We equip chip test floors, and they need a probe card: the part that joins a chip tester to the pads of chips still on their wafer.
It locks into the wafer prober, and the test head docks straight on its back.

1. Volume: 200 a year.
2. Chip: 128 pads in a square ring, 32 a side at 0.2 mm pitch, opposite rows 8 mm apart.
3. Each contact presses with 15 to 40 mN at 0.1 mm overtravel, survives 0.125 mm, wipes less than 0.03 mm and carries 0.5 A.
4. Tips lie in one plane within 0.03 mm. At full overtravel nothing else comes within 0.2 mm of the wafer.
5. Life is 500,000 touchdowns, and a single damaged contact can be replaced.
6. Prober tray: takes a card 598 x 472 mm and bears on its wafer side, on a free strip 20 mm wide along each long edge. This tray plane is the datum. Tips stand 13 to 17 mm in front of it.
7. Tester contacts: 16 blocks, 50 x 100 mm with 5 mm corner radii, in two rows of eight at 73 mm pitch, rows 312 mm apart. Each has 16 spring pins of 1.4 N, which meet their pads in the tray plane.
8. Tester guides: two 6 mm pins, 312 mm apart on the short centre line. A socket on that line, 192 mm from centre, takes a 3 mm key pin reaching 15 mm behind the tray plane.
9. Tester beam: a central flat 25 mm square, 16 mm behind the tray plane, with a recess for a 12 mm boss, 6 mm long, drawn in by an M5 screw. Nothing else may reach behind that flat.
10. Card temperature is 15 to 85 °C, in clean-room air; no grease, paint or shedding surfaces.
11. At most 9 kg, and 50 mm high with the tips protected for storage.
12. The maker is a test-hardware shop with machining, grinding, spark erosion, sheet and laser work, moulding, printing, coating and a circuit-board line, plus catalogue and specialist suppliers.

## Design

**The tester pushes harder than the chip**

The 256 spring pins push the card towards the wafer with 256 x 1.4 = 358 N, say 360 N. The chip pushes back with at most 128 x 40 mN = 5.1 N. The structure is therefore sized by the tester, while the tips must keep their height to hundredths of a millimetre.

**Choices that set the layout**

| Question | Taken | Rejected |
|---|---|---|
| Contact | Bowed foil beams between two guide plates | Needles set in epoxy: one cannot be drawn out. Spring pins: barrel, spring and plunger would have to fit within the 0.2 mm pitch |
| Pitch change | Small substrate soldered to a large board | Probes straight on the board: at the usual ten-to-one, a plated hole through 4.8 mm is 0.48 mm wide, over two pad pitches |
| Stiffness | Board on a metal stiffener | Board alone, widened to the tray: it bows about 2.8 mm (two 180 N rows, 450 mm span, 20 GPa). Holding 0.1 mm takes about 15 mm of board, and as the tray bears on its front, the tester pads would lie that far behind the tray plane |
| Stiffener metal | Aluminium plate, steel frame in its middle | All steel: 1.15 million mm³ weighs about 9 kg alone. All aluminium: the middle gives three times as much at the same depth |

**Levels from tray to tip**

The pins meet their pads in the tray plane, so the board's back lies on the stiffener's front face. In front come the board 4.8, ring 3.5, shim 0.3, spacer 3, tip plate 2.5 and tip 0.4: 14.5 mm. Behind, the stiffener is 12 mm thick. That leaves 4 mm for the bearing pad, and the backing plate's 3 mm screw heads stop 1 mm short of the beam plane.

**A contact that is only a spring**

Each probe is one flat profile, 0.055 x 0.06 mm in section, with its tail 0.4 mm off the tip's axis, so it cannot turn against its neighbour. The foil stands edge-on in its row: all beams bow outwards side by side with 0.14 mm between them. A shoulder under the tip plate keeps the probe in, and 0.05 mm of extra length preloads it on its pad.

The section measures 0.081 mm over its corners and runs in 0.1 mm round holes. The tip plate's 0.8 mm guide wall is thinned to 0.2 mm at the tips, so that they can tilt and wipe without jamming.

A 0.05 mm film holds the tails upright when the tail plate is off. Its 0.18 x 0.1 mm slots pass the 0.14 x 0.06 mm shoulder, so one probe can be drawn out.

**Finding pads on a soldered part**

Soldering leaves the substrate slightly out of place. Two dowels in the spacer therefore run through film and tail plate into a hole and slot in the substrate itself. The M2 screws only clamp: their 2.6 mm holes let the head shift 0.3 mm any way. Solder height varies too, so a shim of 0.05 to 0.65 mm is picked to set the preload.

The substrate is 30 mm wide, which clears the tail plate's screw heads by 1.5 mm. One row of 32 solder lands at 1.27 mm would be 39 mm long, so each side has two staggered rows.

**Holding the middle**

Thirteen posts on the backing plate prop the board behind the head. The force goes on through the bearing pad into the tester's beam. Posts leave room for small soldered parts, where a solid block would not. The free card bows by an estimated 0.075 mm under the spring pins if its joints are taken as rigid, and more if they slide; the draw screw pulls the pad onto the beam and fixes the height.

**Three metals and a board that grow apart**

From 20 to 85 °C the stiffener's corner outgrows the board by 9.6 ppm x 352 mm x 65 = 0.22 mm. Board and ear screws therefore seat on shoulders with 0.4 mm of play all round, and wave washers supply the pressure. The board's dowel slots point at the probes, so it grows outwards from them.

The guide bushes part by 23.6 ppm x 312 mm x 65 = 0.48 mm; one is slotted for 1 mm either way.

**Pieces and how they are made**

At 200 a year nothing earns a mould, so flat profiles are cut and most of the rest is milled.

| Piece | Material | Process and what it asks |
|---|---|---|
| Stiffener | Aluminium 6061-T6 | Milled from stress-relieved plate, anodised; 4.5 mm inside corners |
| Bridge frame | Stainless 430 | Laser-cut blank, relieved, ground, milled; 3.5 mm corners |
| Backing plate | Stainless 430 | Milled, posts ground; cutter room between posts |
| Bearing pad | Stainless 304 | Milled, ground |
| Main board | FR4 | Drilled, plated, routed; hard gold on tester pads |
| Space transformer | FR4 | Fine-line board; dowel hole and slot cut true to the pads |
| Mounting ring, spacer | Invar | Milled, ground parallel, nickel-plated |
| Guide plates | Machinable ceramic | Sawn, ground, milled, micro-drilled; no threads |
| Head shim | Stainless 304 | Laser-cut from shim stock |
| Positioning film | Polyimide | Laser-cut |
| Probes | Beryllium copper | Laser-cut from foil, pointed, polished |
| Tip cover | Static-dissipative polycarbonate | Milled, polished |

Bought: screws, wave washers, dowels, cover nuts and hardened guide bushes. The 3 mm key pin is a standard dowel.

**Assembly, with the probes late**

1. Press pins and bushes into the stiffener.
2. Press the cover nuts into the board, solder on the transformer, and screw the board to the stiffener.
3. Bring the frame from behind and screw it to both.
4. Screw on the ring, then the backing plate with its pad. Pick the shim.
5. Press the spacer's dowels and fit the tip plate. Turn it over, lay in the film, thread the probes tip first and close with the tail plate.
6. Lower the head. Its dowels enter the transformer before the tails touch. Tighten, measure, and fit the cover.

**Check against the brief**

| Need | Verdict |
|---|---|
| 200 a year | Met by processes without moulds; not costed |
| Pad pattern | Met: 4 x 32 holes at 0.2 mm, rows 8 mm apart |
| 15 to 40 mN | To be tested; estimate 21 mN, spread 16 to 25 |
| Survives 0.125 mm | To be tested; estimated strain 0.33% |
| Wipe under 0.03 mm | To be tested; estimate 0.015 mm |
| 0.5 A a contact | To be tested; 0.5 / 0.0033 mm² = 152 A/mm², whose heating on an 85 °C card must be worked out first |
| Tips within 0.03 mm | To be tested; lapped if needed |
| 0.2 mm clear of wafer | Not shown: when new and parallel to the wafer, 0.4 - 0.125 = 0.275 mm. Tilt across the 64 mm plate, tip spread, lapping and wear share the spare 0.075 mm; add them up, and lengthen the tips if they need more |
| 500,000 touchdowns | To be tested, for tip wear and beam fatigue |
| One contact replaceable | Met: its shoulder passes the film |
| Tray and tip height | Met: 598 x 472 mm, 22 mm strips; 14.25 to 14.85 mm over the shim range |
| Spring-pin blocks | Openings met, 1 mm clear a side; holding 360 N to be tested |
| Guide pins and key | Guide pins met, with 1 mm of slot travel against 0.48 mm; the key pin stands in its place, but when hot it moves 23.6 ppm x 348 mm x 65 = 0.53 mm from the round bush. Unless the buyer's socket has that play, the two bushes must change places, which leaves 0.06 mm |
| Beam | Met: pad at 16 mm, other parts to 15 mm |
| 15 to 85 °C | Sliding room met, 0.4 against 0.22 mm; contact when hot to be tested |
| Cleanliness | To be tested; stainless steel (black-oxided on most screws and the washers), nickel, anodising, no grease or paint |
| 9 kg, 50 mm | Met: 7.6 kg, 41.8 mm with cover |

Weak spots, the first three still open:

- Beryllium copper tips are easy to cut from foil, but wear and oxidise sooner than a palladium alloy, which must replace it if the life test fails.
- If the wave washers yield to the spring pins, the board can lift 0.2 mm before they lie flat. Their force at 0.7 mm height must be worked out against each screw's share of the 360 N, and stiffer ones fitted if it falls short.
- The card has no stop of its own, so the prober must limit the stroke to 0.125 mm; the buyer has yet to confirm that it does.
- Tip height depends on the draw screw being tight.
- The tester pads need a board house that plates hard gold.
- The head's dowel slots are held to 0.005 mm and must be gauged with pins.

design.py (build123d, millimetres) builds the pieces and their assembly, and ends with product, the parts list, where each made piece names the folder of its shop programs. Its other words: bodies: what moves as one, the first standing still; joins: how the copies of a body hold; flexible: thin and springy; order: each copy with the way it comes from, and how far; stands: false if it is held, hung or bolted down; mounted: what a wall, door or bench holds; part_of: the larger machine; carries: the load of its use; yearly: how many are made in a year; spec: the ratings, loads, sizes and flows of such a product; tolerances: datums, sizes and fits that matter, by piece.

FILE: design.py
"""Vertical MEMS probe card for direct docking, lying tips up. Each plate has its underside at z = 0."""
from math import atan2, degrees

from build123d import *


def four(*points):
    """Each point and its mirror images about both axes."""
    return sorted({(i * x, j * y) for x, y in points for i in (1, -1) for j in (1, -1)})


def pinwheel(x, y):
    """A point at four quarter turns."""
    return [(x, y), (-y, x), (-x, -y), (y, -x)]


CLEAR = {1.6: 2, 2: 2.4, 3: 3.4}  # ISO 273 clearance holes
CAP_HEAD = {1.6: (3, 1.5), 2: (3.8, 1.5), 3: (5.5, 2.5)}  # ISO 4762 head and key
PRESS, SLIP, PIN_PLAY = 0.02, 0.02, 0.1  # ISO 2338 m6 dowels: holes that grip, that locate the probes, that locate a plate
TRAVEL = 1  # a dowel's slot is so much longer than wide: it takes up pitch errors and heat
FLOAT = 0.8  # play round the shoulders of board and ear screws: at 85 C the stiffener's corners outgrow the board by 0.2
WAVE_GAP, WAVE_WASHER = 0.7, {4: 9, 5: 10}  # those screws seat on their shoulders, and only a wave washer presses

# Stiffener
STIFF_L, STIFF_W, STIFF_T, STIFF_R = 598, 472, 12, 4.5
WINDOW_L, WINDOW_W, WINDOW_PITCH, WINDOW_Y = 52, 102, 73, 156  # for the tester's spring-pin blocks
WINDOW_XS = [(i + 0.5) * WINDOW_PITCH for i in range(4)]
WINDOWS = four(*[(x, WINDOW_Y) for x in WINDOW_XS])
BAY_L, BAY_W = 292, 172  # opening for the bridge frame
END_BAY_X, END_BAY_L, END_BAY_W = 206, 96, 156
END_BAR_X, LEDGE_T, CROSSBAR_X, CROSSBAR_T, CROSSBAR_STEP_Y = 269, 4, 152, 8, 62
RELIEF_Y, RELIEF_END, RUN_OUT = 92, (289, 114), 15  # outline of the thinned back
END_HOLE_D, END_HOLES = 4, four((258, 0))
BUSHES, BUSH_D, BUSH_L, DOCK_PIN_D, DOCK_TRAVEL = four((0, WINDOW_Y)), 12, 8, 6, 2  # for the tester's guide pins
KEY_AT, KEY_OUT = (0, 192), 3
SCREW_ROWS, SCREW_OFF = (101, 198), 7  # screws stand beside the middle of every other rib
RIB_XS = [-2 * WINDOW_PITCH, 0, 2 * WINDOW_PITCH]
END_X = 4 * WINDOW_PITCH - SCREW_OFF
CORNER_HOLES = four((END_X, 206))
BOARD_PIN_D, BOARD_PINS = 4, [(RIB_XS[0] - SCREW_OFF, -SCREW_ROWS[0]), *CORNER_HOLES[1::2]]
MID_RIB_SCREWS = four((WINDOW_PITCH, WINDOW_Y), (3 * WINDOW_PITCH, WINDOW_Y))
WING_SCREWS = [p for x in RIB_XS for y in SCREW_ROWS for j in (1, -1) if (p := (x - SCREW_OFF, j * y)) not in BOARD_PINS]
WING_SCREWS += MID_RIB_SCREWS + four((CROSSBAR_X, 50), *[(END_X, y) for y in SCREW_ROWS])
SPARE_M4 = [(x + SCREW_OFF, j * y) for x in RIB_XS for y in SCREW_ROWS for j in (1, -1)]
SPARE_M3 = four(*[(x + dx, 83) for x in (187, 214, 241) for dx in (0, 8)], (263, 60), (294, 100), (294, 108),
                *[(i * WINDOW_PITCH, y) for i in (1, 3) for y in (105, 113)])

# Bridge frame
FRAME_X, FRAME_Y, RIM_W, FLANGE_W, FRAME_R = 132, 75, 10, 3, 3.5  # half sizes inside the rim
JOG, JOG_Y = 15, 20
EAR_T, EAR_Y, EAR_L, MID_EAR_L, EAR_PLAY = 6, 99, 22, 42, 1
RIB_W, HUB_D, HUB_T, HUB_OPENING = 14, 92, 6, 51
RIB_SCREWS, RIM_SCREWS, RIM_THREAD = four((50, 50), (74, 74)), four((0, 80), (114, 80), (137, 60)), 10
FRAME_SCREWS = RIB_SCREWS + RIM_SCREWS
EAR_SCREWS = four((134, 92), (14, 92))
RING_CBORE, EAR_CBORE = (6, 3.8), (10, 2.7)

# Backing plate and bearing pad
DISC_D, DISC_T, DISC_PLAY = 95, STIFF_T - HUB_T, 1
POST_D, POST_BORE, POST_PITCH = 6, 2.5, 14
INNER_POSTS, CORNER_POSTS, OUTER_POSTS = four((0, 0), (POST_PITCH, 0), (0, POST_PITCH)), four((POST_PITCH, POST_PITCH)), four((21, 21))
POSTS = INNER_POSTS + CORNER_POSTS + OUTER_POSTS
DISC_SCREWS = four((34.5, 20), (20, 34.5))
PIN_D, DISC_PINS = 3, four((0, 38.5))
PAD, PAD_T, PAD_R, PAD_SCREWS, PAD_CBORE = 25, 4, 3, four((8, 8)), (4.4, 2.2)
BOSS_D, BOSS_H = 12, 6  # the tester's draw screw pulls the pad onto its bridge beam, which then fixes the tips' height
DRAW_D, DRAW_THREAD, DRAW_CORE = 5, 7, (4.2, 8.5)  # M5

# Main board
BOARD_L, BOARD_W, BOARD_T, BOARD_R = 580, 428, 4.8, 3
NOTCH_X, NOTCH_W = 264, 180
SLOT_X, SLOT_L, SLOT_W = 166, 50, 16
NICK_R, NICK_DEPTH, NICKS = 8, 3, [(-100, 1), (-75, 1), (75, 1), (-102, -1), (-5, -1)]  # x and side
LARGE_HOLE_D, LARGE_HOLES = 12, [(-220, 98), (220, 98), (0, -181)]
EDGE_HOLE_D, EDGE_HOLES = 9, four((0, 203))
COVER_HOLES, NUT_HOLE, NUT_T = four((65, 0)), 4.2, 1.5
OPTION_HOLES = [(-208, 0), (-189, 0), (220, 0), (239, 0), (7, 198), (-7, 208)]
ROW_HOLES = [(x + dx, 132) for x in (-61, 47) for dx in (-7, 0, 7)]
CLUSTER_HOLES = [(x + u, 170 + v) for x in (-30, 30) for u, v in [(0, 0), *pinwheel(5.5, 0)]]

# Probe head
RING, RING_T, RING_OPENING, HEAD_R = 82, 3.5, 48, 3.5
SHIM_T = 0.3  # picked from 0.05 to 0.65 to suit the soldered transformer: it sets the preload
RING_SCREWS = four((37.5, 15), (15, 37.5))
HEAD, HEAD_GRID, SPACER_T, TIP_PLATE_T = 64, 28.5, 3, 2.5
HEAD_SCREWS = four((HEAD_GRID, HEAD_GRID), (0, HEAD_GRID))
SPACER_SCREWS = pinwheel(HEAD_GRID, 14)
HEAD_SCREW_D, SHIM_HOLE_D = 2.6, 3.1  # wide: these screws only clamp, and the transformer locates the head
HEAD_PIN_D, HEAD_PINS = 2.5, four((HEAD_GRID, 0))
TIP_SCREWS, TIP_CBORE = four((15, 5.5), (5.5, 15)), (3.6, 1.7)
HEAD_WELL_D, PIN_WELL = 4.4, 1
MARK_D, MARK_AT, MARK_DEPTH = 1.5, (-3.5, 6), 0.2  # shows the corner of the chip's first pad
CAVITY, GUIDE_T = 14, 0.8  # room for the bows, and the guide walls
TIP_LAND, GROOVE_W, GROOVE_R = 0.2, 2.5, 3  # a groove thins the wall, so that the tips tilt and wipe without cocking
GUIDE_D, GUIDE_MOUTH = 0.1, 0.18
FILM_T, FILM_SLOT = 0.05, (0.18, 0.1)  # holds the tails upright while the tail plate is off; a shoulder passes its slots
TAIL_PLATE, TAIL_SCREWS, TAIL_PINS = 44, four((18, 18)), four((18, 0))  # these dowels run on into the transformer
TRANSFORMER, TRANSFORMER_T = (TAIL_PLATE, 30), 2.8
LAND_PITCH = 1.27  # two staggered rows of solder lands a side

# Tip cover: it comes off before the card goes into the prober
COVER_ROOM, COVER_WALL, COVER_H, COVER_R = RING + 2, 3, 15, 4.5
LUG_W, LUG_T, COVER_SCREW_L, COVER_THREAD = 18, 6, 12, 3

# Probes: 6 mN of preload; at 0.1 overtravel 21 mN (16 to 25) and 0.015 of wipe; 0.33% strain at 0.125
PROBE_T, PROBE_W, BOW, BOW_ZS = 0.06, 0.055, 0.5, (1.05, 4, 6)  # start, crest and end of the bow
TAIL_OFFSET = -0.4  # tail and tip on different axes: a probe can't turn against its neighbour
SHOULDER, TIP_OUT, PRELOAD = (0.14, 0.1), 0.4, 0.05
TIP_FLAT, TAIL_FLAT, TAPER = 0.015, 0.03, 0.1  # both ends are pointed both ways
PROBE_PITCH, PER_SIDE, PAD_ROW = 0.2, 32, 4  # the pad ring of one chip
TAIL_ROW = PAD_ROW + TAIL_OFFSET
PROBE_YS = [(i - (PER_SIDE - 1) / 2) * PROBE_PITCH for i in range(PER_SIDE)]
TIP_HOLES, TAIL_HOLES = ([p for y in PROBE_YS for p in pinwheel(row, y)] for row in (PAD_ROW, TAIL_ROW))

# Ratings
VOLTS, CHIP_AMPS, PROBE_AMPS, CELSIUS = 3.3, 2, 0.5, [15, 85]
PROBE_NEWTONS, TESTER_NEWTONS = 0.025, 360  # 256 spring pins of 1.4 N

BOARD_HOLES = [
    (5 + FLOAT, WING_SCREWS + FRAME_SCREWS), (5, END_HOLES), (NUT_HOLE, COVER_HOLES),
    (3.6, RING_SCREWS + OPTION_HOLES), (HEAD_SCREW_D, HEAD_SCREWS + CLUSTER_HOLES), (HEAD_PIN_D + PIN_PLAY, HEAD_PINS[:1]),
    (BOARD_PIN_D + PIN_PLAY, CORNER_HOLES[::2] + ROW_HOLES),
    (EDGE_HOLE_D, EDGE_HOLES), (LARGE_HOLE_D, LARGE_HOLES),
]

# Levels in the assembly
Z_BACK = BOSS_H + PAD_T
Z_HUB = Z_BACK + DISC_T
Z_BOARD = Z_BACK + STIFF_T
Z_RING = Z_BOARD + BOARD_T
Z_PROBE = Z_RING + TRANSFORMER_T
Z_SPACER = Z_RING + RING_T + SHIM_T
Z_TAIL_PLATE = Z_SPACER - FILM_T - GUIDE_T
Z_TIP_PLATE = Z_SPACER + SPACER_T
Z_FACE = Z_TIP_PLATE + TIP_PLATE_T
PROBE_H = Z_FACE + TIP_OUT - Z_PROBE
UP = (Align.CENTER, Align.CENTER, Align.MIN)
DOWN = (Align.CENTER, Align.CENTER, Align.MAX)


def at(points, z):
    return [(x, y, z) for x, y in points]


def pin_slot(width=HEAD_PIN_D + SLIP):
    with BuildSketch() as s:
        SlotOverall(width + TRAVEL, width)
    return s.sketch


def hole_and_slot(pins):
    """What locates a plate of the head on two dowels along x."""
    with BuildSketch() as s:
        with Locations(pins[0]):
            Circle((HEAD_PIN_D + SLIP) / 2)
        with Locations(pins[1]):
            add(pin_slot())
    return s.sketch


def stiffener_outline():
    with BuildSketch() as s:
        Rectangle(STIFF_L, STIFF_W)
        with Locations(four((STIFF_L / 2, 0))):
            Rectangle(STIFF_L - 2 * END_BAR_X, BAY_W, mode=Mode.SUBTRACT)
        fillet(s.vertices(), STIFF_R)
    return s.sketch


def end_relief():
    """Where the back of the stiffener's +x end is thinned."""
    x0, x1 = END_BAY_X - END_BAY_L / 2, STIFF_L / 2 + RUN_OUT
    half = [(x0, RELIEF_Y), (RELIEF_END[0], RELIEF_Y), RELIEF_END, (x1, RELIEF_END[1])]
    with BuildSketch() as s:
        Polygon(*[(x, -y) for x, y in half], *half[::-1], align=None)
        fillet(s.vertices(), STIFF_R)
    return s.sketch


def crossbar_relief():
    with BuildSketch() as s:
        with Locations((CROSSBAR_X, 0)):
            RectangleRounded(2 * RUN_OUT, 2 * CROSSBAR_STEP_Y, STIFF_R)
    return s.sketch


def make_stiffener():
    with BuildPart() as p:
        with BuildSketch():
            add(stiffener_outline())
            RectangleRounded(BAY_L, BAY_W, STIFF_R, mode=Mode.SUBTRACT)
            with Locations(four((END_BAY_X, 0))):
                RectangleRounded(END_BAY_L, END_BAY_W, STIFF_R, mode=Mode.SUBTRACT)
            with Locations(WINDOWS):
                RectangleRounded(WINDOW_L, WINDOW_W, STIFF_R, mode=Mode.SUBTRACT)
        extrude(amount=STIFF_T)
        extrude(frame_flange(EAR_PLAY), EAR_T, mode=Mode.SUBTRACT)  # seat of the frame's ears
        for turn in (0, 180):
            extrude(end_relief().rotate(Axis.Z, turn), STIFF_T - LEDGE_T, mode=Mode.SUBTRACT)
            extrude(crossbar_relief().rotate(Axis.Z, turn), STIFF_T - CROSSBAR_T, mode=Mode.SUBTRACT)
        for d, places in ((4, WING_SCREWS + SPARE_M4), (3, EAR_SCREWS + SPARE_M3),
                          (END_HOLE_D, END_HOLES), (BOARD_PIN_D - PRESS, BOARD_PINS), (PIN_D - PRESS, [KEY_AT])):
            with Locations(places):
                Hole(d / 2)
        with Locations(Plane.XY.reverse()), Locations(BUSHES):
            Hole((BUSH_D - PRESS) / 2, BUSH_L)
    return p.part


def frame_plan(grow):
    """The inside of the rim, jogged at both ends, grown outward."""
    half = [(FRAME_X, -FRAME_Y), (FRAME_X, -JOG_Y - JOG), (FRAME_X - JOG, -JOG_Y)]
    half += [(x, -y) for x, y in half[::-1]]
    with BuildSketch() as s:
        Polygon(*half, *[(-x, -y) for x, y in half], align=None)
        if grow:
            offset(amount=grow, kind=Kind.INTERSECTION)
    return s.sketch


def frame_rim():
    with BuildSketch() as s:
        add(frame_plan(RIM_W))
        fillet(s.vertices(), FRAME_R)
    return s.sketch


def frame_flange(play=0):
    """The lower step with its six ears."""
    with BuildSketch() as s:
        add(frame_plan(RIM_W + FLANGE_W + play))
        for x, length in ((0, MID_EAR_L), (FRAME_X + RIM_W + FLANGE_W - EAR_L / 2, EAR_L)):
            with Locations(four((x, FRAME_Y))):
                Rectangle(length + 2 * play, 2 * (EAR_Y + play - FRAME_Y))
        fillet(s.vertices(), FRAME_R + play)
    return s.sketch


def frame_windows():
    with BuildSketch() as s:
        add(frame_plan(0))
        Circle(HUB_D / 2, mode=Mode.SUBTRACT)
        for angle in (45, -45):
            Rectangle(4 * FRAME_Y, RIB_W, rotation=angle, mode=Mode.SUBTRACT)
        fillet(s.vertices(), FRAME_R)  # room for the cutter
    return s.sketch


def make_bridge_frame():
    with BuildPart() as p:
        extrude(frame_flange(), EAR_T)
        extrude(frame_rim(), STIFF_T)
        with BuildSketch():
            add(frame_windows())
            RectangleRounded(HUB_OPENING, HUB_OPENING, FRAME_R)
        extrude(amount=STIFF_T, mode=Mode.SUBTRACT)
        Cylinder(DISC_D / 2 + DISC_PLAY, DISC_T, align=UP, mode=Mode.SUBTRACT)  # the backing plate lies flush
        for d, places in ((4, RIB_SCREWS), (3, DISC_SCREWS), (2, HEAD_SCREWS),
                          (PIN_D - PRESS, DISC_PINS), (HEAD_PIN_D - PRESS, HEAD_PINS)):
            with Locations(places):
                Hole(d / 2)
        with Locations(at(RIM_SCREWS, STIFF_T)):
            CounterBoreHole(3.3 / 2, 4 / 2, RIM_THREAD)  # M4, the core hole running through
        for z, places, hole, (d, depth) in ((DISC_T, RING_SCREWS, CLEAR[3], RING_CBORE), (0, EAR_SCREWS, 4 + FLOAT, EAR_CBORE)):
            with Locations(Plane.XY.offset(z).reverse()), Locations(places):
                CounterBoreHole(hole / 2, d / 2, depth)
    return p.part


def make_backing_plate():
    with BuildPart() as p:
        Cylinder(DISC_D / 2, DISC_T, align=UP)
        with Locations(at(POSTS, DISC_T)):
            Cylinder(POST_D / 2, HUB_T, align=UP)
        for d, places in ((POST_BORE, POSTS), (CLEAR[3], DISC_SCREWS), (PIN_D + PIN_PLAY, DISC_PINS), (2, PAD_SCREWS)):
            with Locations(places):
                Hole(d / 2)
    return p.part


def make_bearing_pad():
    with BuildPart() as p:
        with BuildSketch():
            RectangleRounded(PAD, PAD, PAD_R)
        extrude(amount=PAD_T)
        with Locations(Plane.XY.reverse()), Locations(PAD_SCREWS):
            CounterBoreHole(CLEAR[2] / 2, PAD_CBORE[0] / 2, PAD_CBORE[1])
        Cylinder(BOSS_D / 2, BOSS_H, align=DOWN)
        with Locations(Plane.XY.offset(-BOSS_H).reverse()):
            CounterBoreHole(DRAW_CORE[0] / 2, DRAW_D / 2, DRAW_THREAD, DRAW_CORE[1])
    return p.part


def board_outline():
    with BuildSketch() as s:
        Rectangle(BOARD_L, BOARD_W)
        with Locations(four((BOARD_L / 2, 0))):
            Rectangle(BOARD_L - 2 * NOTCH_X, NOTCH_W, mode=Mode.SUBTRACT)
        fillet(s.vertices(), BOARD_R)
        with Locations([(x, side * (BOARD_W / 2 + NICK_R - NICK_DEPTH)) for x, side in NICKS]):
            Circle(NICK_R, mode=Mode.SUBTRACT)
        with Locations((SLOT_X, 0)):
            SlotOverall(SLOT_L, SLOT_W, mode=Mode.SUBTRACT)
        for d, pins in ((BOARD_PIN_D, BOARD_PINS), (HEAD_PIN_D, HEAD_PINS[1:])):  # slots point at the probes: all plates grow about them
            with Locations([Location((x, y), degrees(atan2(y, x))) for x, y in pins]):
                add(pin_slot(d + PIN_PLAY), mode=Mode.SUBTRACT)
    return s.sketch


def make_main_board():
    with BuildPart() as p:
        extrude(board_outline(), BOARD_T)
        for d, places in BOARD_HOLES:
            with Locations(places):
                Hole(d / 2)
    return p.part


def make_space_transformer():
    with BuildPart() as p:
        Box(*TRANSFORMER, TRANSFORMER_T, align=UP)
        extrude(hole_and_slot(TAIL_PINS), TRANSFORMER_T, mode=Mode.SUBTRACT)
    return p.part


def make_mounting_ring():
    with BuildPart() as p:
        with BuildSketch():
            RectangleRounded(RING, RING, HEAD_R)
            RectangleRounded(RING_OPENING, RING_OPENING, HEAD_R, mode=Mode.SUBTRACT)
        extrude(amount=RING_T)
        for d, places in ((3, RING_SCREWS), (2, SPACER_SCREWS), (CLEAR[2], HEAD_SCREWS), (HEAD_PIN_D + PIN_PLAY, HEAD_PINS)):
            with Locations(places):
                Hole(d / 2)
    return p.part


def shim_profile():
    with BuildSketch() as s:
        RectangleRounded(HEAD, HEAD, HEAD_R)
        RectangleRounded(RING_OPENING, RING_OPENING, HEAD_R, mode=Mode.SUBTRACT)
        with Locations(HEAD_SCREWS + SPACER_SCREWS + HEAD_PINS):
            Circle(SHIM_HOLE_D / 2, mode=Mode.SUBTRACT)
    return s.sketch


def make_head_shim():
    with BuildPart() as p:
        extrude(shim_profile(), SHIM_T)
    return p.part


def make_spacer():
    with BuildPart() as p:
        with BuildSketch():
            RectangleRounded(HEAD, HEAD, HEAD_R)
            RectangleRounded(CAVITY, CAVITY, HEAD_R, mode=Mode.SUBTRACT)
        extrude(amount=SPACER_T)
        for d, places in ((1.6, TIP_SCREWS + TAIL_SCREWS), (HEAD_SCREW_D, HEAD_SCREWS + SPACER_SCREWS),
                          (HEAD_PIN_D - PRESS, HEAD_PINS + TAIL_PINS)):
            with Locations(places):
                Hole(d / 2)
    return p.part


def tip_groove():
    with BuildSketch() as s:
        RectangleRounded(2 * PAD_ROW + GROOVE_W, 2 * PAD_ROW + GROOVE_W, GROOVE_R)
        offset(amount=-GROOVE_W, mode=Mode.SUBTRACT)
    return s.sketch


def make_tip_guide_plate():
    with BuildPart() as p:
        with BuildSketch():
            RectangleRounded(HEAD, HEAD, HEAD_R)
            add(hole_and_slot(HEAD_PINS), mode=Mode.SUBTRACT)
        extrude(amount=TIP_PLATE_T)
        with BuildSketch():
            RectangleRounded(CAVITY, CAVITY, HEAD_R)
        extrude(amount=TIP_PLATE_T - GUIDE_T, mode=Mode.SUBTRACT)
        extrude(tip_groove(), TIP_PLATE_T - TIP_LAND, mode=Mode.SUBTRACT)
        for d, depth, places in ((HEAD_WELL_D, None, HEAD_SCREWS + SPACER_SCREWS), (HEAD_WELL_D, PIN_WELL, HEAD_PINS),
                                 (MARK_D, MARK_DEPTH, [MARK_AT]), (GUIDE_D, None, TIP_HOLES)):
            with Locations(at(places, TIP_PLATE_T)):
                Hole(d / 2, depth)
        with Locations(at(TIP_SCREWS, TIP_PLATE_T)):
            CounterBoreHole(CLEAR[1.6] / 2, TIP_CBORE[0] / 2, TIP_CBORE[1])
    return p.part


def tail_profile():
    """The tail guide plate and the positioning film, without the probes' holes."""
    with BuildSketch() as s:
        RectangleRounded(TAIL_PLATE, TAIL_PLATE, HEAD_R)
        add(hole_and_slot(TAIL_PINS), mode=Mode.SUBTRACT)
        with Locations(TAIL_SCREWS):
            Circle(CLEAR[1.6] / 2, mode=Mode.SUBTRACT)
    return s.sketch


def make_tail_guide_plate():
    with BuildPart() as p:
        extrude(tail_profile(), GUIDE_T)
        with Locations(at(TAIL_HOLES, GUIDE_T)):
            CounterSinkHole(GUIDE_D / 2, GUIDE_MOUTH / 2, GUIDE_T, 90)
    return p.part


def make_positioning_film():
    with BuildPart() as p:
        with BuildSketch():
            add(tail_profile())
            with PolarLocations(TAIL_ROW, 4), GridLocations(0, PROBE_PITCH, 1, PER_SIDE):
                SlotOverall(*FILM_SLOT, mode=Mode.SUBTRACT)
        extrude(amount=FILM_T)
    return p.part


def probe_spine():
    """The centre line between the two points, at its free length: the tail presses on its pad by the preload."""
    z0, z1, z2 = BOW_ZS
    with BuildLine() as spine:
        edge = Line((TAIL_OFFSET, TAPER - PRELOAD), (TAIL_OFFSET, z0))
        for point in (((TAIL_OFFSET + BOW) / 2, (z0 + z1) / 2), (BOW, z1), (BOW / 2, (z1 + z2) / 2), (0, z2)):
            edge = TangentArc(edge @ 1, point, tangent=edge % 1)
        Line(edge @ 1, (0, PROBE_H - TAPER))
    return spine.wire()


def probe_profile():
    """Tail, bowed beam of even width, shoulder and tip."""
    with BuildSketch() as s:
        with BuildLine():
            edges = [probe_spine().offset_2d(PROBE_W / 2, side=side, closed=False) for side in (Side.LEFT, Side.RIGHT)]
            add(edges)
            for x, z, flat, back in ((TAIL_OFFSET, -PRELOAD, TAIL_FLAT, TAPER), (0, PROBE_H, TIP_FLAT, -TAPER)):
                Polyline((x - PROBE_W / 2, z + back), (x - flat / 2, z), (x + flat / 2, z), (x + PROBE_W / 2, z + back))
        make_face()
        with Locations((-PROBE_W / 2, PROBE_H - TIP_OUT - TIP_LAND)):
            Rectangle(*SHOULDER, align=(Align.MIN, Align.MAX))
    return s.sketch


def make_probe():
    half = [(TAIL_FLAT / 2, -PRELOAD), (PROBE_T / 2, TAPER - PRELOAD), (PROBE_T / 2, PROBE_H - TAPER), (TIP_FLAT / 2, PROBE_H)]
    with BuildPart() as p:
        with BuildSketch(Plane.XZ):
            add(probe_profile())
        extrude(amount=PROBE_T, both=True)
        with BuildSketch(Plane.YZ):  # the foil seen edge on, with its four bevels
            Polygon(*half, *[(-y, z) for y, z in half[::-1]], align=None)
        extrude(amount=2 * BOW, both=True, mode=Mode.INTERSECT)
    return p.part


def cover_plan(wall):
    with BuildSketch() as s:
        RectangleRounded(COVER_ROOM + 2 * wall, COVER_ROOM + 2 * wall, COVER_R + wall)
    return s.sketch


def cover_foot():
    with BuildSketch() as s:
        Rectangle(COVER_ROOM + 2 * COVER_WALL, COVER_ROOM + 2 * COVER_WALL)
        Rectangle(2 * COVER_HOLES[1][0] + LUG_W, LUG_W)
        fillet(s.vertices(), COVER_R + COVER_WALL)
    return s.sketch


def make_tip_cover():
    with BuildPart() as p:
        extrude(cover_foot(), LUG_T)
        extrude(cover_plan(COVER_WALL), COVER_H)
        extrude(cover_plan(0), COVER_H - COVER_WALL, mode=Mode.SUBTRACT)
        with Locations(COVER_HOLES):
            Hole(3 / 2)  # M3: it keeps the screw, whose neck turns free in it
    return p.part


def make_cap_screw(d, length):
    head, key = CAP_HEAD[d]
    with BuildPart() as p:
        Cylinder(head / 2, d, align=UP)
        Cylinder(d / 2, length, align=DOWN)
        with BuildSketch(Plane.XY.offset(d)):
            RegularPolygon(key / 2, 6, major_radius=False)
        extrude(amount=-d / 2, mode=Mode.SUBTRACT)
    return p.part


def make_shoulder_screw(d, grip, thread):
    """Low head, and a shoulder one size over the thread that spans the grip and a wave washer."""
    with BuildPart() as p:
        Cylinder(d / 2 + 2, 2, align=UP)
        chamfer(p.edges().sort_by(Axis.Z)[-1], 0.3)
        Cylinder((d + 1) / 2, grip + WAVE_GAP, align=DOWN)
        Cylinder(d / 2, grip + WAVE_GAP + thread, align=DOWN)
        with BuildSketch(Plane.XY.offset(2)):
            RegularPolygon((d + 1) / 4, 6, major_radius=False)
        extrude(amount=-1.5, mode=Mode.SUBTRACT)
    return p.part


def make_wave_washer(d):
    """DIN 137, drawn flat."""
    with BuildPart() as p:
        Cylinder(WAVE_WASHER[d] / 2, 0.5, align=UP)
        Hole((d + 0.3) / 2)
    return p.part


def make_dock_bush(travel=0):
    with BuildPart() as p:
        with BuildSketch():
            Circle(BUSH_D / 2)
            if travel:
                SlotOverall(DOCK_PIN_D + travel, DOCK_PIN_D, rotation=90, mode=Mode.SUBTRACT)
            else:
                Circle(DOCK_PIN_D / 2, mode=Mode.SUBTRACT)
        extrude(amount=BUSH_L)
        mouth, back = p.faces().sort_by(Axis.Z)[0], p.faces().sort_by(Axis.Z)[-1]
        chamfer(mouth.inner_wires().edges() + back.outer_wire().edges(), 1)
    return p.part


def make_cover_screw():
    with BuildPart() as p:
        Cylinder(5, 6, align=UP)
        chamfer(p.edges().sort_by(Axis.Z)[-1], 0.5)
        Cylinder(1.1, COVER_SCREW_L, align=DOWN)
        with Locations((0, 0, -COVER_SCREW_L)):
            Cylinder(3 / 2, COVER_THREAD, align=UP)
    return p.part


def make_cover_nut():
    with BuildPart() as p:
        Cylinder(2.8, NUT_T, align=DOWN)
        Cylinder(NUT_HOLE / 2, NUT_T, align=UP)
        Hole(3 / 2)
    return p.part


def make_dowel(d, length):
    with BuildPart() as p:
        Cylinder(d / 2, length, align=UP)
        chamfer(p.edges().filter_by(GeomType.CIRCLE), d / 10)
    return p.part


def spread(piece, points, z, flip=0):
    return [Location((x, y, z), (flip, 0, 0)) * piece for x, y in points]


if __name__ == "__main__":
    probe, m3, m2, m16 = make_probe(), make_cap_screw(3, 10), make_cap_screw(2, 6), make_cap_screw(1.6, 3)
    assembly = Compound(children=[
        Location((0, 0, Z_BACK)) * make_stiffener(),  # Stiffener-1
        Location((0, 0, Z_BACK)) * make_bridge_frame(),  # Bridge frame-1
        Location((0, 0, Z_BACK)) * make_backing_plate(),  # Backing plate-1
        Location((0, 0, BOSS_H)) * make_bearing_pad(),  # Bearing pad-1
        Location((0, 0, Z_BOARD)) * make_main_board(),  # Main board-1
        Location((0, 0, Z_RING)) * make_space_transformer(),  # Space transformer-1
        Location((0, 0, Z_RING)) * make_mounting_ring(),  # Mounting ring-1
        Location((0, 0, Z_RING + RING_T)) * make_head_shim(),  # Head shim-1
        Location((0, 0, Z_TAIL_PLATE)) * make_tail_guide_plate(),  # Tail guide plate-1
        Location((0, 0, Z_SPACER - FILM_T)) * make_positioning_film(),  # Positioning film-1
        Location((0, 0, Z_SPACER)) * make_spacer(),  # Spacer-1
        Location((0, 0, Z_TIP_PLATE)) * make_tip_guide_plate(),  # Tip guide plate-1
        Location((0, 0, Z_RING)) * make_tip_cover(),  # Tip cover-1
        *[Rot(0, 0, 90 * k) * Location((PAD_ROW, y, Z_PROBE)) * probe for k in range(4) for y in PROBE_YS],  # Probe
        *spread(make_shoulder_screw(4, BOARD_T, 7), WING_SCREWS + FRAME_SCREWS, Z_RING + WAVE_GAP),  # Board screw
        *spread(make_wave_washer(5), WING_SCREWS + FRAME_SCREWS, Z_RING),  # Board washer
        *spread(make_shoulder_screw(3, EAR_T - EAR_CBORE[1], 5), EAR_SCREWS, Z_BACK + EAR_CBORE[1] - WAVE_GAP, 180),  # Ear screw
        *spread(make_wave_washer(4), EAR_SCREWS, Z_BACK + EAR_CBORE[1], 180),  # Ear washer
        *spread(m3, RING_SCREWS, Z_HUB + RING_CBORE[1], 180),  # Ring screw
        *spread(m3, DISC_SCREWS, Z_BACK, 180),  # Backing screw
        *spread(m2, PAD_SCREWS, BOSS_H + PAD_CBORE[1], 180),  # Pad screw
        *spread(make_cap_screw(2, 16), HEAD_SCREWS, Z_TIP_PLATE),  # Head screw
        *spread(m2, SPACER_SCREWS, Z_TIP_PLATE),  # Spacer screw
        *spread(m16, TIP_SCREWS, Z_FACE - TIP_CBORE[1]),  # Tip plate screw
        *spread(m16, TAIL_SCREWS, Z_TAIL_PLATE, 180),  # Tail plate screw
        *spread(make_cover_screw(), COVER_HOLES, Z_RING + LUG_T),  # Cover screw
        *spread(make_cover_nut(), COVER_HOLES, Z_BOARD),  # Cover nut
        Location((*BUSHES[0], Z_BACK)) * make_dock_bush(),  # Dock bush-1
        Location((*BUSHES[1], Z_BACK)) * make_dock_bush(DOCK_TRAVEL),  # Slotted dock bush-1
        *spread(make_dowel(BOARD_PIN_D, 16), BOARD_PINS, Z_BACK),  # Board dowel
        *spread(make_dowel(PIN_D, 10), [KEY_AT], Z_BACK - KEY_OUT),  # Key pin
        *spread(make_dowel(PIN_D, 10), DISC_PINS, Z_HUB - 5),  # Backing dowel
        *spread(make_dowel(HEAD_PIN_D, 14), HEAD_PINS, Z_HUB),  # Head dowel
        *spread(make_dowel(HEAD_PIN_D, 6), TAIL_PINS, Z_TIP_PLATE - 0.5, 180),  # Tail plate dowel
        *spread(make_dowel(HEAD_PIN_D, 5), HEAD_PINS, Z_SPACER),  # Tip plate dowel
    ])


def copies(name, places):
    return [f"{name}-{i + 1}" for i in range(len(places))]


def put(names, side):
    return {"put": names, "from": [0, 0, side], "travel": 30}


def made(folder, material, finish):
    return {"folder": folder, "material": material, "finish": finish}


def bought(name, finish="blackened steel", material="stainless steel 304", **more):
    return {"bought": name, "material": material, "finish": finish, **more}  # screws are black-oxided A2


def thread(d, pitch, z, length, male=True):
    return [{"male": male, "d": d, "pitch": pitch, "from": [0, 0, z], "to": [0, 0, z - length]}]


def threading(side, first):
    """Every other probe of one row. Each goes in tip first, following its bow through the film's slot."""
    film, points = Z_SPACER - FILM_T / 2 - Z_PROBE, probe_spine().positions([i / 12 for i in range(2, 13)])
    points = [Vector(TAIL_OFFSET, film), *points, Vector(0, 2 * PROBE_H)]
    moves = [Vector(a.X - b.X, 0, a.Y - b.Y).rotate(Axis.Z, 90 * side) for a, b in zip(points, points[1:])]
    return {"put": copies("Probe", TIP_HOLES)[side * PER_SIDE + first:(side + 1) * PER_SIDE:2], "path": moves}


def dowelled(seat, pins, z, levels=(), zone=0.02):
    """Datums on the seat and the first two dowel holes; close positions for all of them, and for the faces that set a height."""
    return {"general": "ISO 2768-fH", "datums": [seat, *at(pins[:2], z)],
            "features": [{"at": p, "size": "H7", "position": zone} for p in at(pins, z)] + [{"at": p, "place": zone} for p in levels]}


def slotted(seat, pins, z, guides=()):
    """Datums on the seat, the dowel hole and the slot; the probes' holes are held to them."""
    hole, flanks = (*pins[0], z), [(pins[1][0], j * (HEAD_PIN_D + SLIP) / 2, z) for j in (1, -1)]
    return {"general": "ISO 2768-fH", "datums": [seat, hole, flanks[0]],
            "features": [{"at": hole, "size": "H7"}, *[{"at": p, "place": 0.005} for p in flanks],
                         *[{"at": p, "size": [0, 0.005], "position": 0.01} for p in guides]]}


board_screws, board_washers = (copies(name, WING_SCREWS + FRAME_SCREWS) for name in ("Board screw", "Board washer"))
product = {
    "name": "Vertical MEMS probe card",
    "yearly": 200,
    "part_of": "wafer prober",
    "stands": False,
    "mounted": ["Stiffener-1"],  # by its long margins, tips down in use; the tester's draw screw then holds the middle
    "pieces": {
        "Stiffener": made("stiffener", "aluminium 6061-T6", "#8c90a2 anodised aluminium"),
        "Bridge frame": made("bridge_frame", "stainless steel 430", "stainless steel"),
        "Backing plate": made("backing_plate", "stainless steel 430", "stainless steel"),
        "Bearing pad": made("bearing_pad", "stainless steel 304", "stainless steel"),
        "Main board": made("main_board", "FR4", "#1b873b plastic"),
        "Space transformer": made("space_transformer", "FR4", "#1b873b plastic"),
        "Mounting ring": made("mounting_ring", "nickel alloy Invar", "nickel"),
        "Head shim": made("head_shim", "stainless steel 304", "stainless steel"),
        "Spacer": made("spacer", "nickel alloy Invar", "nickel"),
        # Both guide plates are of a machinable nitride grade, under 5 ppm/K
        "Tail guide plate": made("tail_guide_plate", "ceramic machinable", "#8c8e9e ceramic"),
        "Tip guide plate": made("tip_guide_plate", "ceramic machinable", "#8c8e9e ceramic"),
        "Positioning film": made("positioning_film", "polyimide", "#c8861e plastic"),
        "Probe": {**made("probe", "beryllium copper", "gold"), "flexible": True},
        "Tip cover": made("tip_cover", "PC ESD", "clear"),
        "Board screw": bought("low-head shoulder screw M4, shoulder 5 x 5.5", threads=thread(4, 0.7, -BOARD_T - WAVE_GAP, 7)),
        "Board washer": bought("DIN137 M5"),
        "Ear screw": bought("low-head shoulder screw M3, shoulder 4 x 4", threads=thread(3, 0.5, EAR_CBORE[1] - EAR_T - WAVE_GAP, 5)),
        "Ear washer": bought("DIN137 M4"),
        "Ring screw": bought("ISO4762 M3x10"),
        "Backing screw": bought("ISO4762 M3x10"),
        "Pad screw": bought("ISO4762 M2x6"),
        "Head screw": bought("ISO4762 M2x16"),
        "Spacer screw": bought("ISO4762 M2x6"),
        "Tip plate screw": bought("ISO4762 M1.6x3"),
        "Tail plate screw": bought("ISO4762 M1.6x3"),
        "Cover screw": bought("captive thumb screw M3x12", "stainless steel", threads=thread(3, 0.5, COVER_THREAD - COVER_SCREW_L, COVER_THREAD)),
        "Cover nut": bought("knurled broaching nut M3", "stainless steel", threads=thread(3, 0.5, NUT_T, 2 * NUT_T, False)),
        "Dock bush": bought("hardened locating bush 6 x 12 x 8", "stainless steel", "stainless steel 440C"),
        "Slotted dock bush": bought("hardened slotted locating bush 6 x 12 x 8", "stainless steel", "stainless steel 440C"),
        "Board dowel": bought("ISO2338 4x16", "stainless steel"),
        "Key pin": bought("ISO2338 3x10", "stainless steel"),
        "Backing dowel": bought("ISO2338 3x10", "stainless steel"),
        "Head dowel": bought("ISO2338 2.5x14", "stainless steel"),
        "Tail plate dowel": bought("ISO2338 2.5x6", "stainless steel"),
        "Tip plate dowel": bought("ISO2338 2.5x5", "stainless steel"),
    },
    # One body: the cover is screwed down, and the tips' 0.125 stroke is the probes' own bending
    "bodies": {"card": ["Stiffener-1"]},
    "joins": [
        ["Space transformer-1", "Main board-1", "solder"],  # the solder is drawn with no height
        *[[pin, "Stiffener-1", "press"] for pin in copies("Board dowel", BOARD_PINS) + ["Key pin-1", "Dock bush-1", "Slotted dock bush-1"]],
        *[[nut, "Main board-1", "press"] for nut in copies("Cover nut", COVER_HOLES)],
        *[[pin, "Bridge frame-1", "press"] for pin in copies("Head dowel", HEAD_PINS) + copies("Backing dowel", DISC_PINS)],
        *[[pin, "Spacer-1", "press"] for pin in copies("Tail plate dowel", TAIL_PINS) + copies("Tip plate dowel", HEAD_PINS)],
    ],
    "order": [  # Dowels are pressed in at their holes' chamfered mouths, down to a height gauge
        {"put": ["Stiffener-1"]},
        put(["Key pin-1", "Dock bush-1", "Slotted dock bush-1"], -1),
        put(copies("Board dowel", BOARD_PINS), 1),
        {"group": "board", "steps": [{"put": ["Main board-1"]}, put(copies("Cover nut", COVER_HOLES), -1), put(["Space transformer-1"], 1)]},
        put(["@board"], 1),
        put(board_washers[:len(WING_SCREWS)], 1),
        put(board_screws[:len(WING_SCREWS)], 1),
        {"group": "frame", "steps": [
            {"put": ["Bridge frame-1"]},
            put(copies("Head dowel", HEAD_PINS) + copies("Backing dowel", DISC_PINS), 1)]},
        put(["@frame"], -1),
        put(copies("Ear washer", EAR_SCREWS), -1),
        put(copies("Ear screw", EAR_SCREWS), -1),
        put(board_washers[len(WING_SCREWS):], 1),
        put(board_screws[len(WING_SCREWS):], 1),
        put(["Mounting ring-1"], 1),
        put(copies("Ring screw", RING_SCREWS), -1),
        {"group": "backer", "steps": [{"put": ["Backing plate-1"]}, put(["Bearing pad-1"], -1), put(copies("Pad screw", PAD_SCREWS), -1)]},
        put(["@backer"], -1),
        put(copies("Backing screw", DISC_SCREWS), -1),
        put(["Head shim-1"], 1),
        {"group": "head", "steps": [
            {"put": ["Spacer-1"]},
            put(copies("Tail plate dowel", TAIL_PINS) + copies("Tip plate dowel", HEAD_PINS), 1),
            put(["Tip guide plate-1"], 1),
            put(copies("Tip plate screw", TIP_SCREWS), 1),
            put(["Positioning film-1"], -1),  # from here the head lies on its rim, tips down; so too when a probe is changed
            *[threading(side, first) for side in range(4) for first in (0, 1)],
            put(["Tail guide plate-1"], -1),
            put(copies("Tail plate screw", TAIL_SCREWS), -1)]},
        put(["@head"], 1),  # its dowels enter the transformer before the tails touch their pads
        put(copies("Head screw", HEAD_SCREWS) + copies("Spacer screw", SPACER_SCREWS), 1),
        put(["Tip cover-1"], 1),
        put(copies("Cover screw", COVER_HOLES), 1),
    ],
    "carries": [{"on": ["Main board-1"], "newtons": TESTER_NEWTONS, "way": [0, 0, 1]},
                {"on": ["Space transformer-1"], "newtons": PROBE_NEWTONS * len(TIP_HOLES)}],
    "tolerances": {
        "Stiffener": dowelled((0, STIFF_W / 2 - 2, STIFF_T), BUSHES + BOARD_PINS, BUSH_L / 2, at(four((0, EAR_Y)), EAR_T), 0.08),
        "Bridge frame": dowelled((FRAME_X / 3, FRAME_Y + RIM_W / 2, STIFF_T), HEAD_PINS + DISC_PINS, STIFF_T - 1, [(HUB_D / 2 - 2, 0, DISC_T)]),
        "Backing plate": dowelled((DISC_D / 2 - 2, 0, DISC_T), DISC_PINS, 1, [(POST_D / 2 - 1, 0, DISC_T + HUB_T)]),
        "Mounting ring": dowelled((RING / 2 - 2, 0, 0), HEAD_PINS, 1),
        "Spacer": dowelled((0, CAVITY, 0), HEAD_PINS + TAIL_PINS, 1),
        "Tip guide plate": slotted((0, CAVITY, 0), HEAD_PINS, 1, at(TIP_HOLES, TIP_PLATE_T - TIP_LAND / 2)),
        "Tail guide plate": slotted((0, CAVITY, GUIDE_T), TAIL_PINS, GUIDE_T / 2, at(TAIL_HOLES, GUIDE_T / 2)),
        "Space transformer": slotted((0, 0, 0), TAIL_PINS, 1),
    },
    "spec": {
        "size": [STIFF_L, STIFF_W, Z_RING + COVER_H], "grams": 7600, "wafer": 300, "range_c": CELSIUS, "celsius": CELSIUS,
        "volts": VOLTS, "watts": VOLTS * CHIP_AMPS,  # passed on to the chip, not lost in the card
        # The pad ring meets the probe tips; the plate that guides them is named for them
        "mates": [["Tip guide plate-1", "chip pad ring", [0, 0, Z_FACE + TIP_OUT], [0, 0, 1]],
                  ["Stiffener-1", "prober tray", [0, (STIFF_W + BOARD_W) / 4, Z_BOARD], [0, 0, 1]],
                  ["Main board-1", "tester spring-pin blocks", [*WINDOWS[0], Z_BOARD], [0, 0, -1]],
                  ["Dock bush-1", "tester guide pin", [*BUSHES[0], Z_BACK], [0, 0, -1]],
                  ["Slotted dock bush-1", "tester guide pin", [*BUSHES[1], Z_BACK], [0, 0, -1]],
                  ["Bearing pad-1", "tester bridge beam", [0, 0, BOSS_H], [0, 0, -1]],
                  ["Bearing pad-1", "M5", [0, 0, 0], [0, 0, -1]]],
    },
}
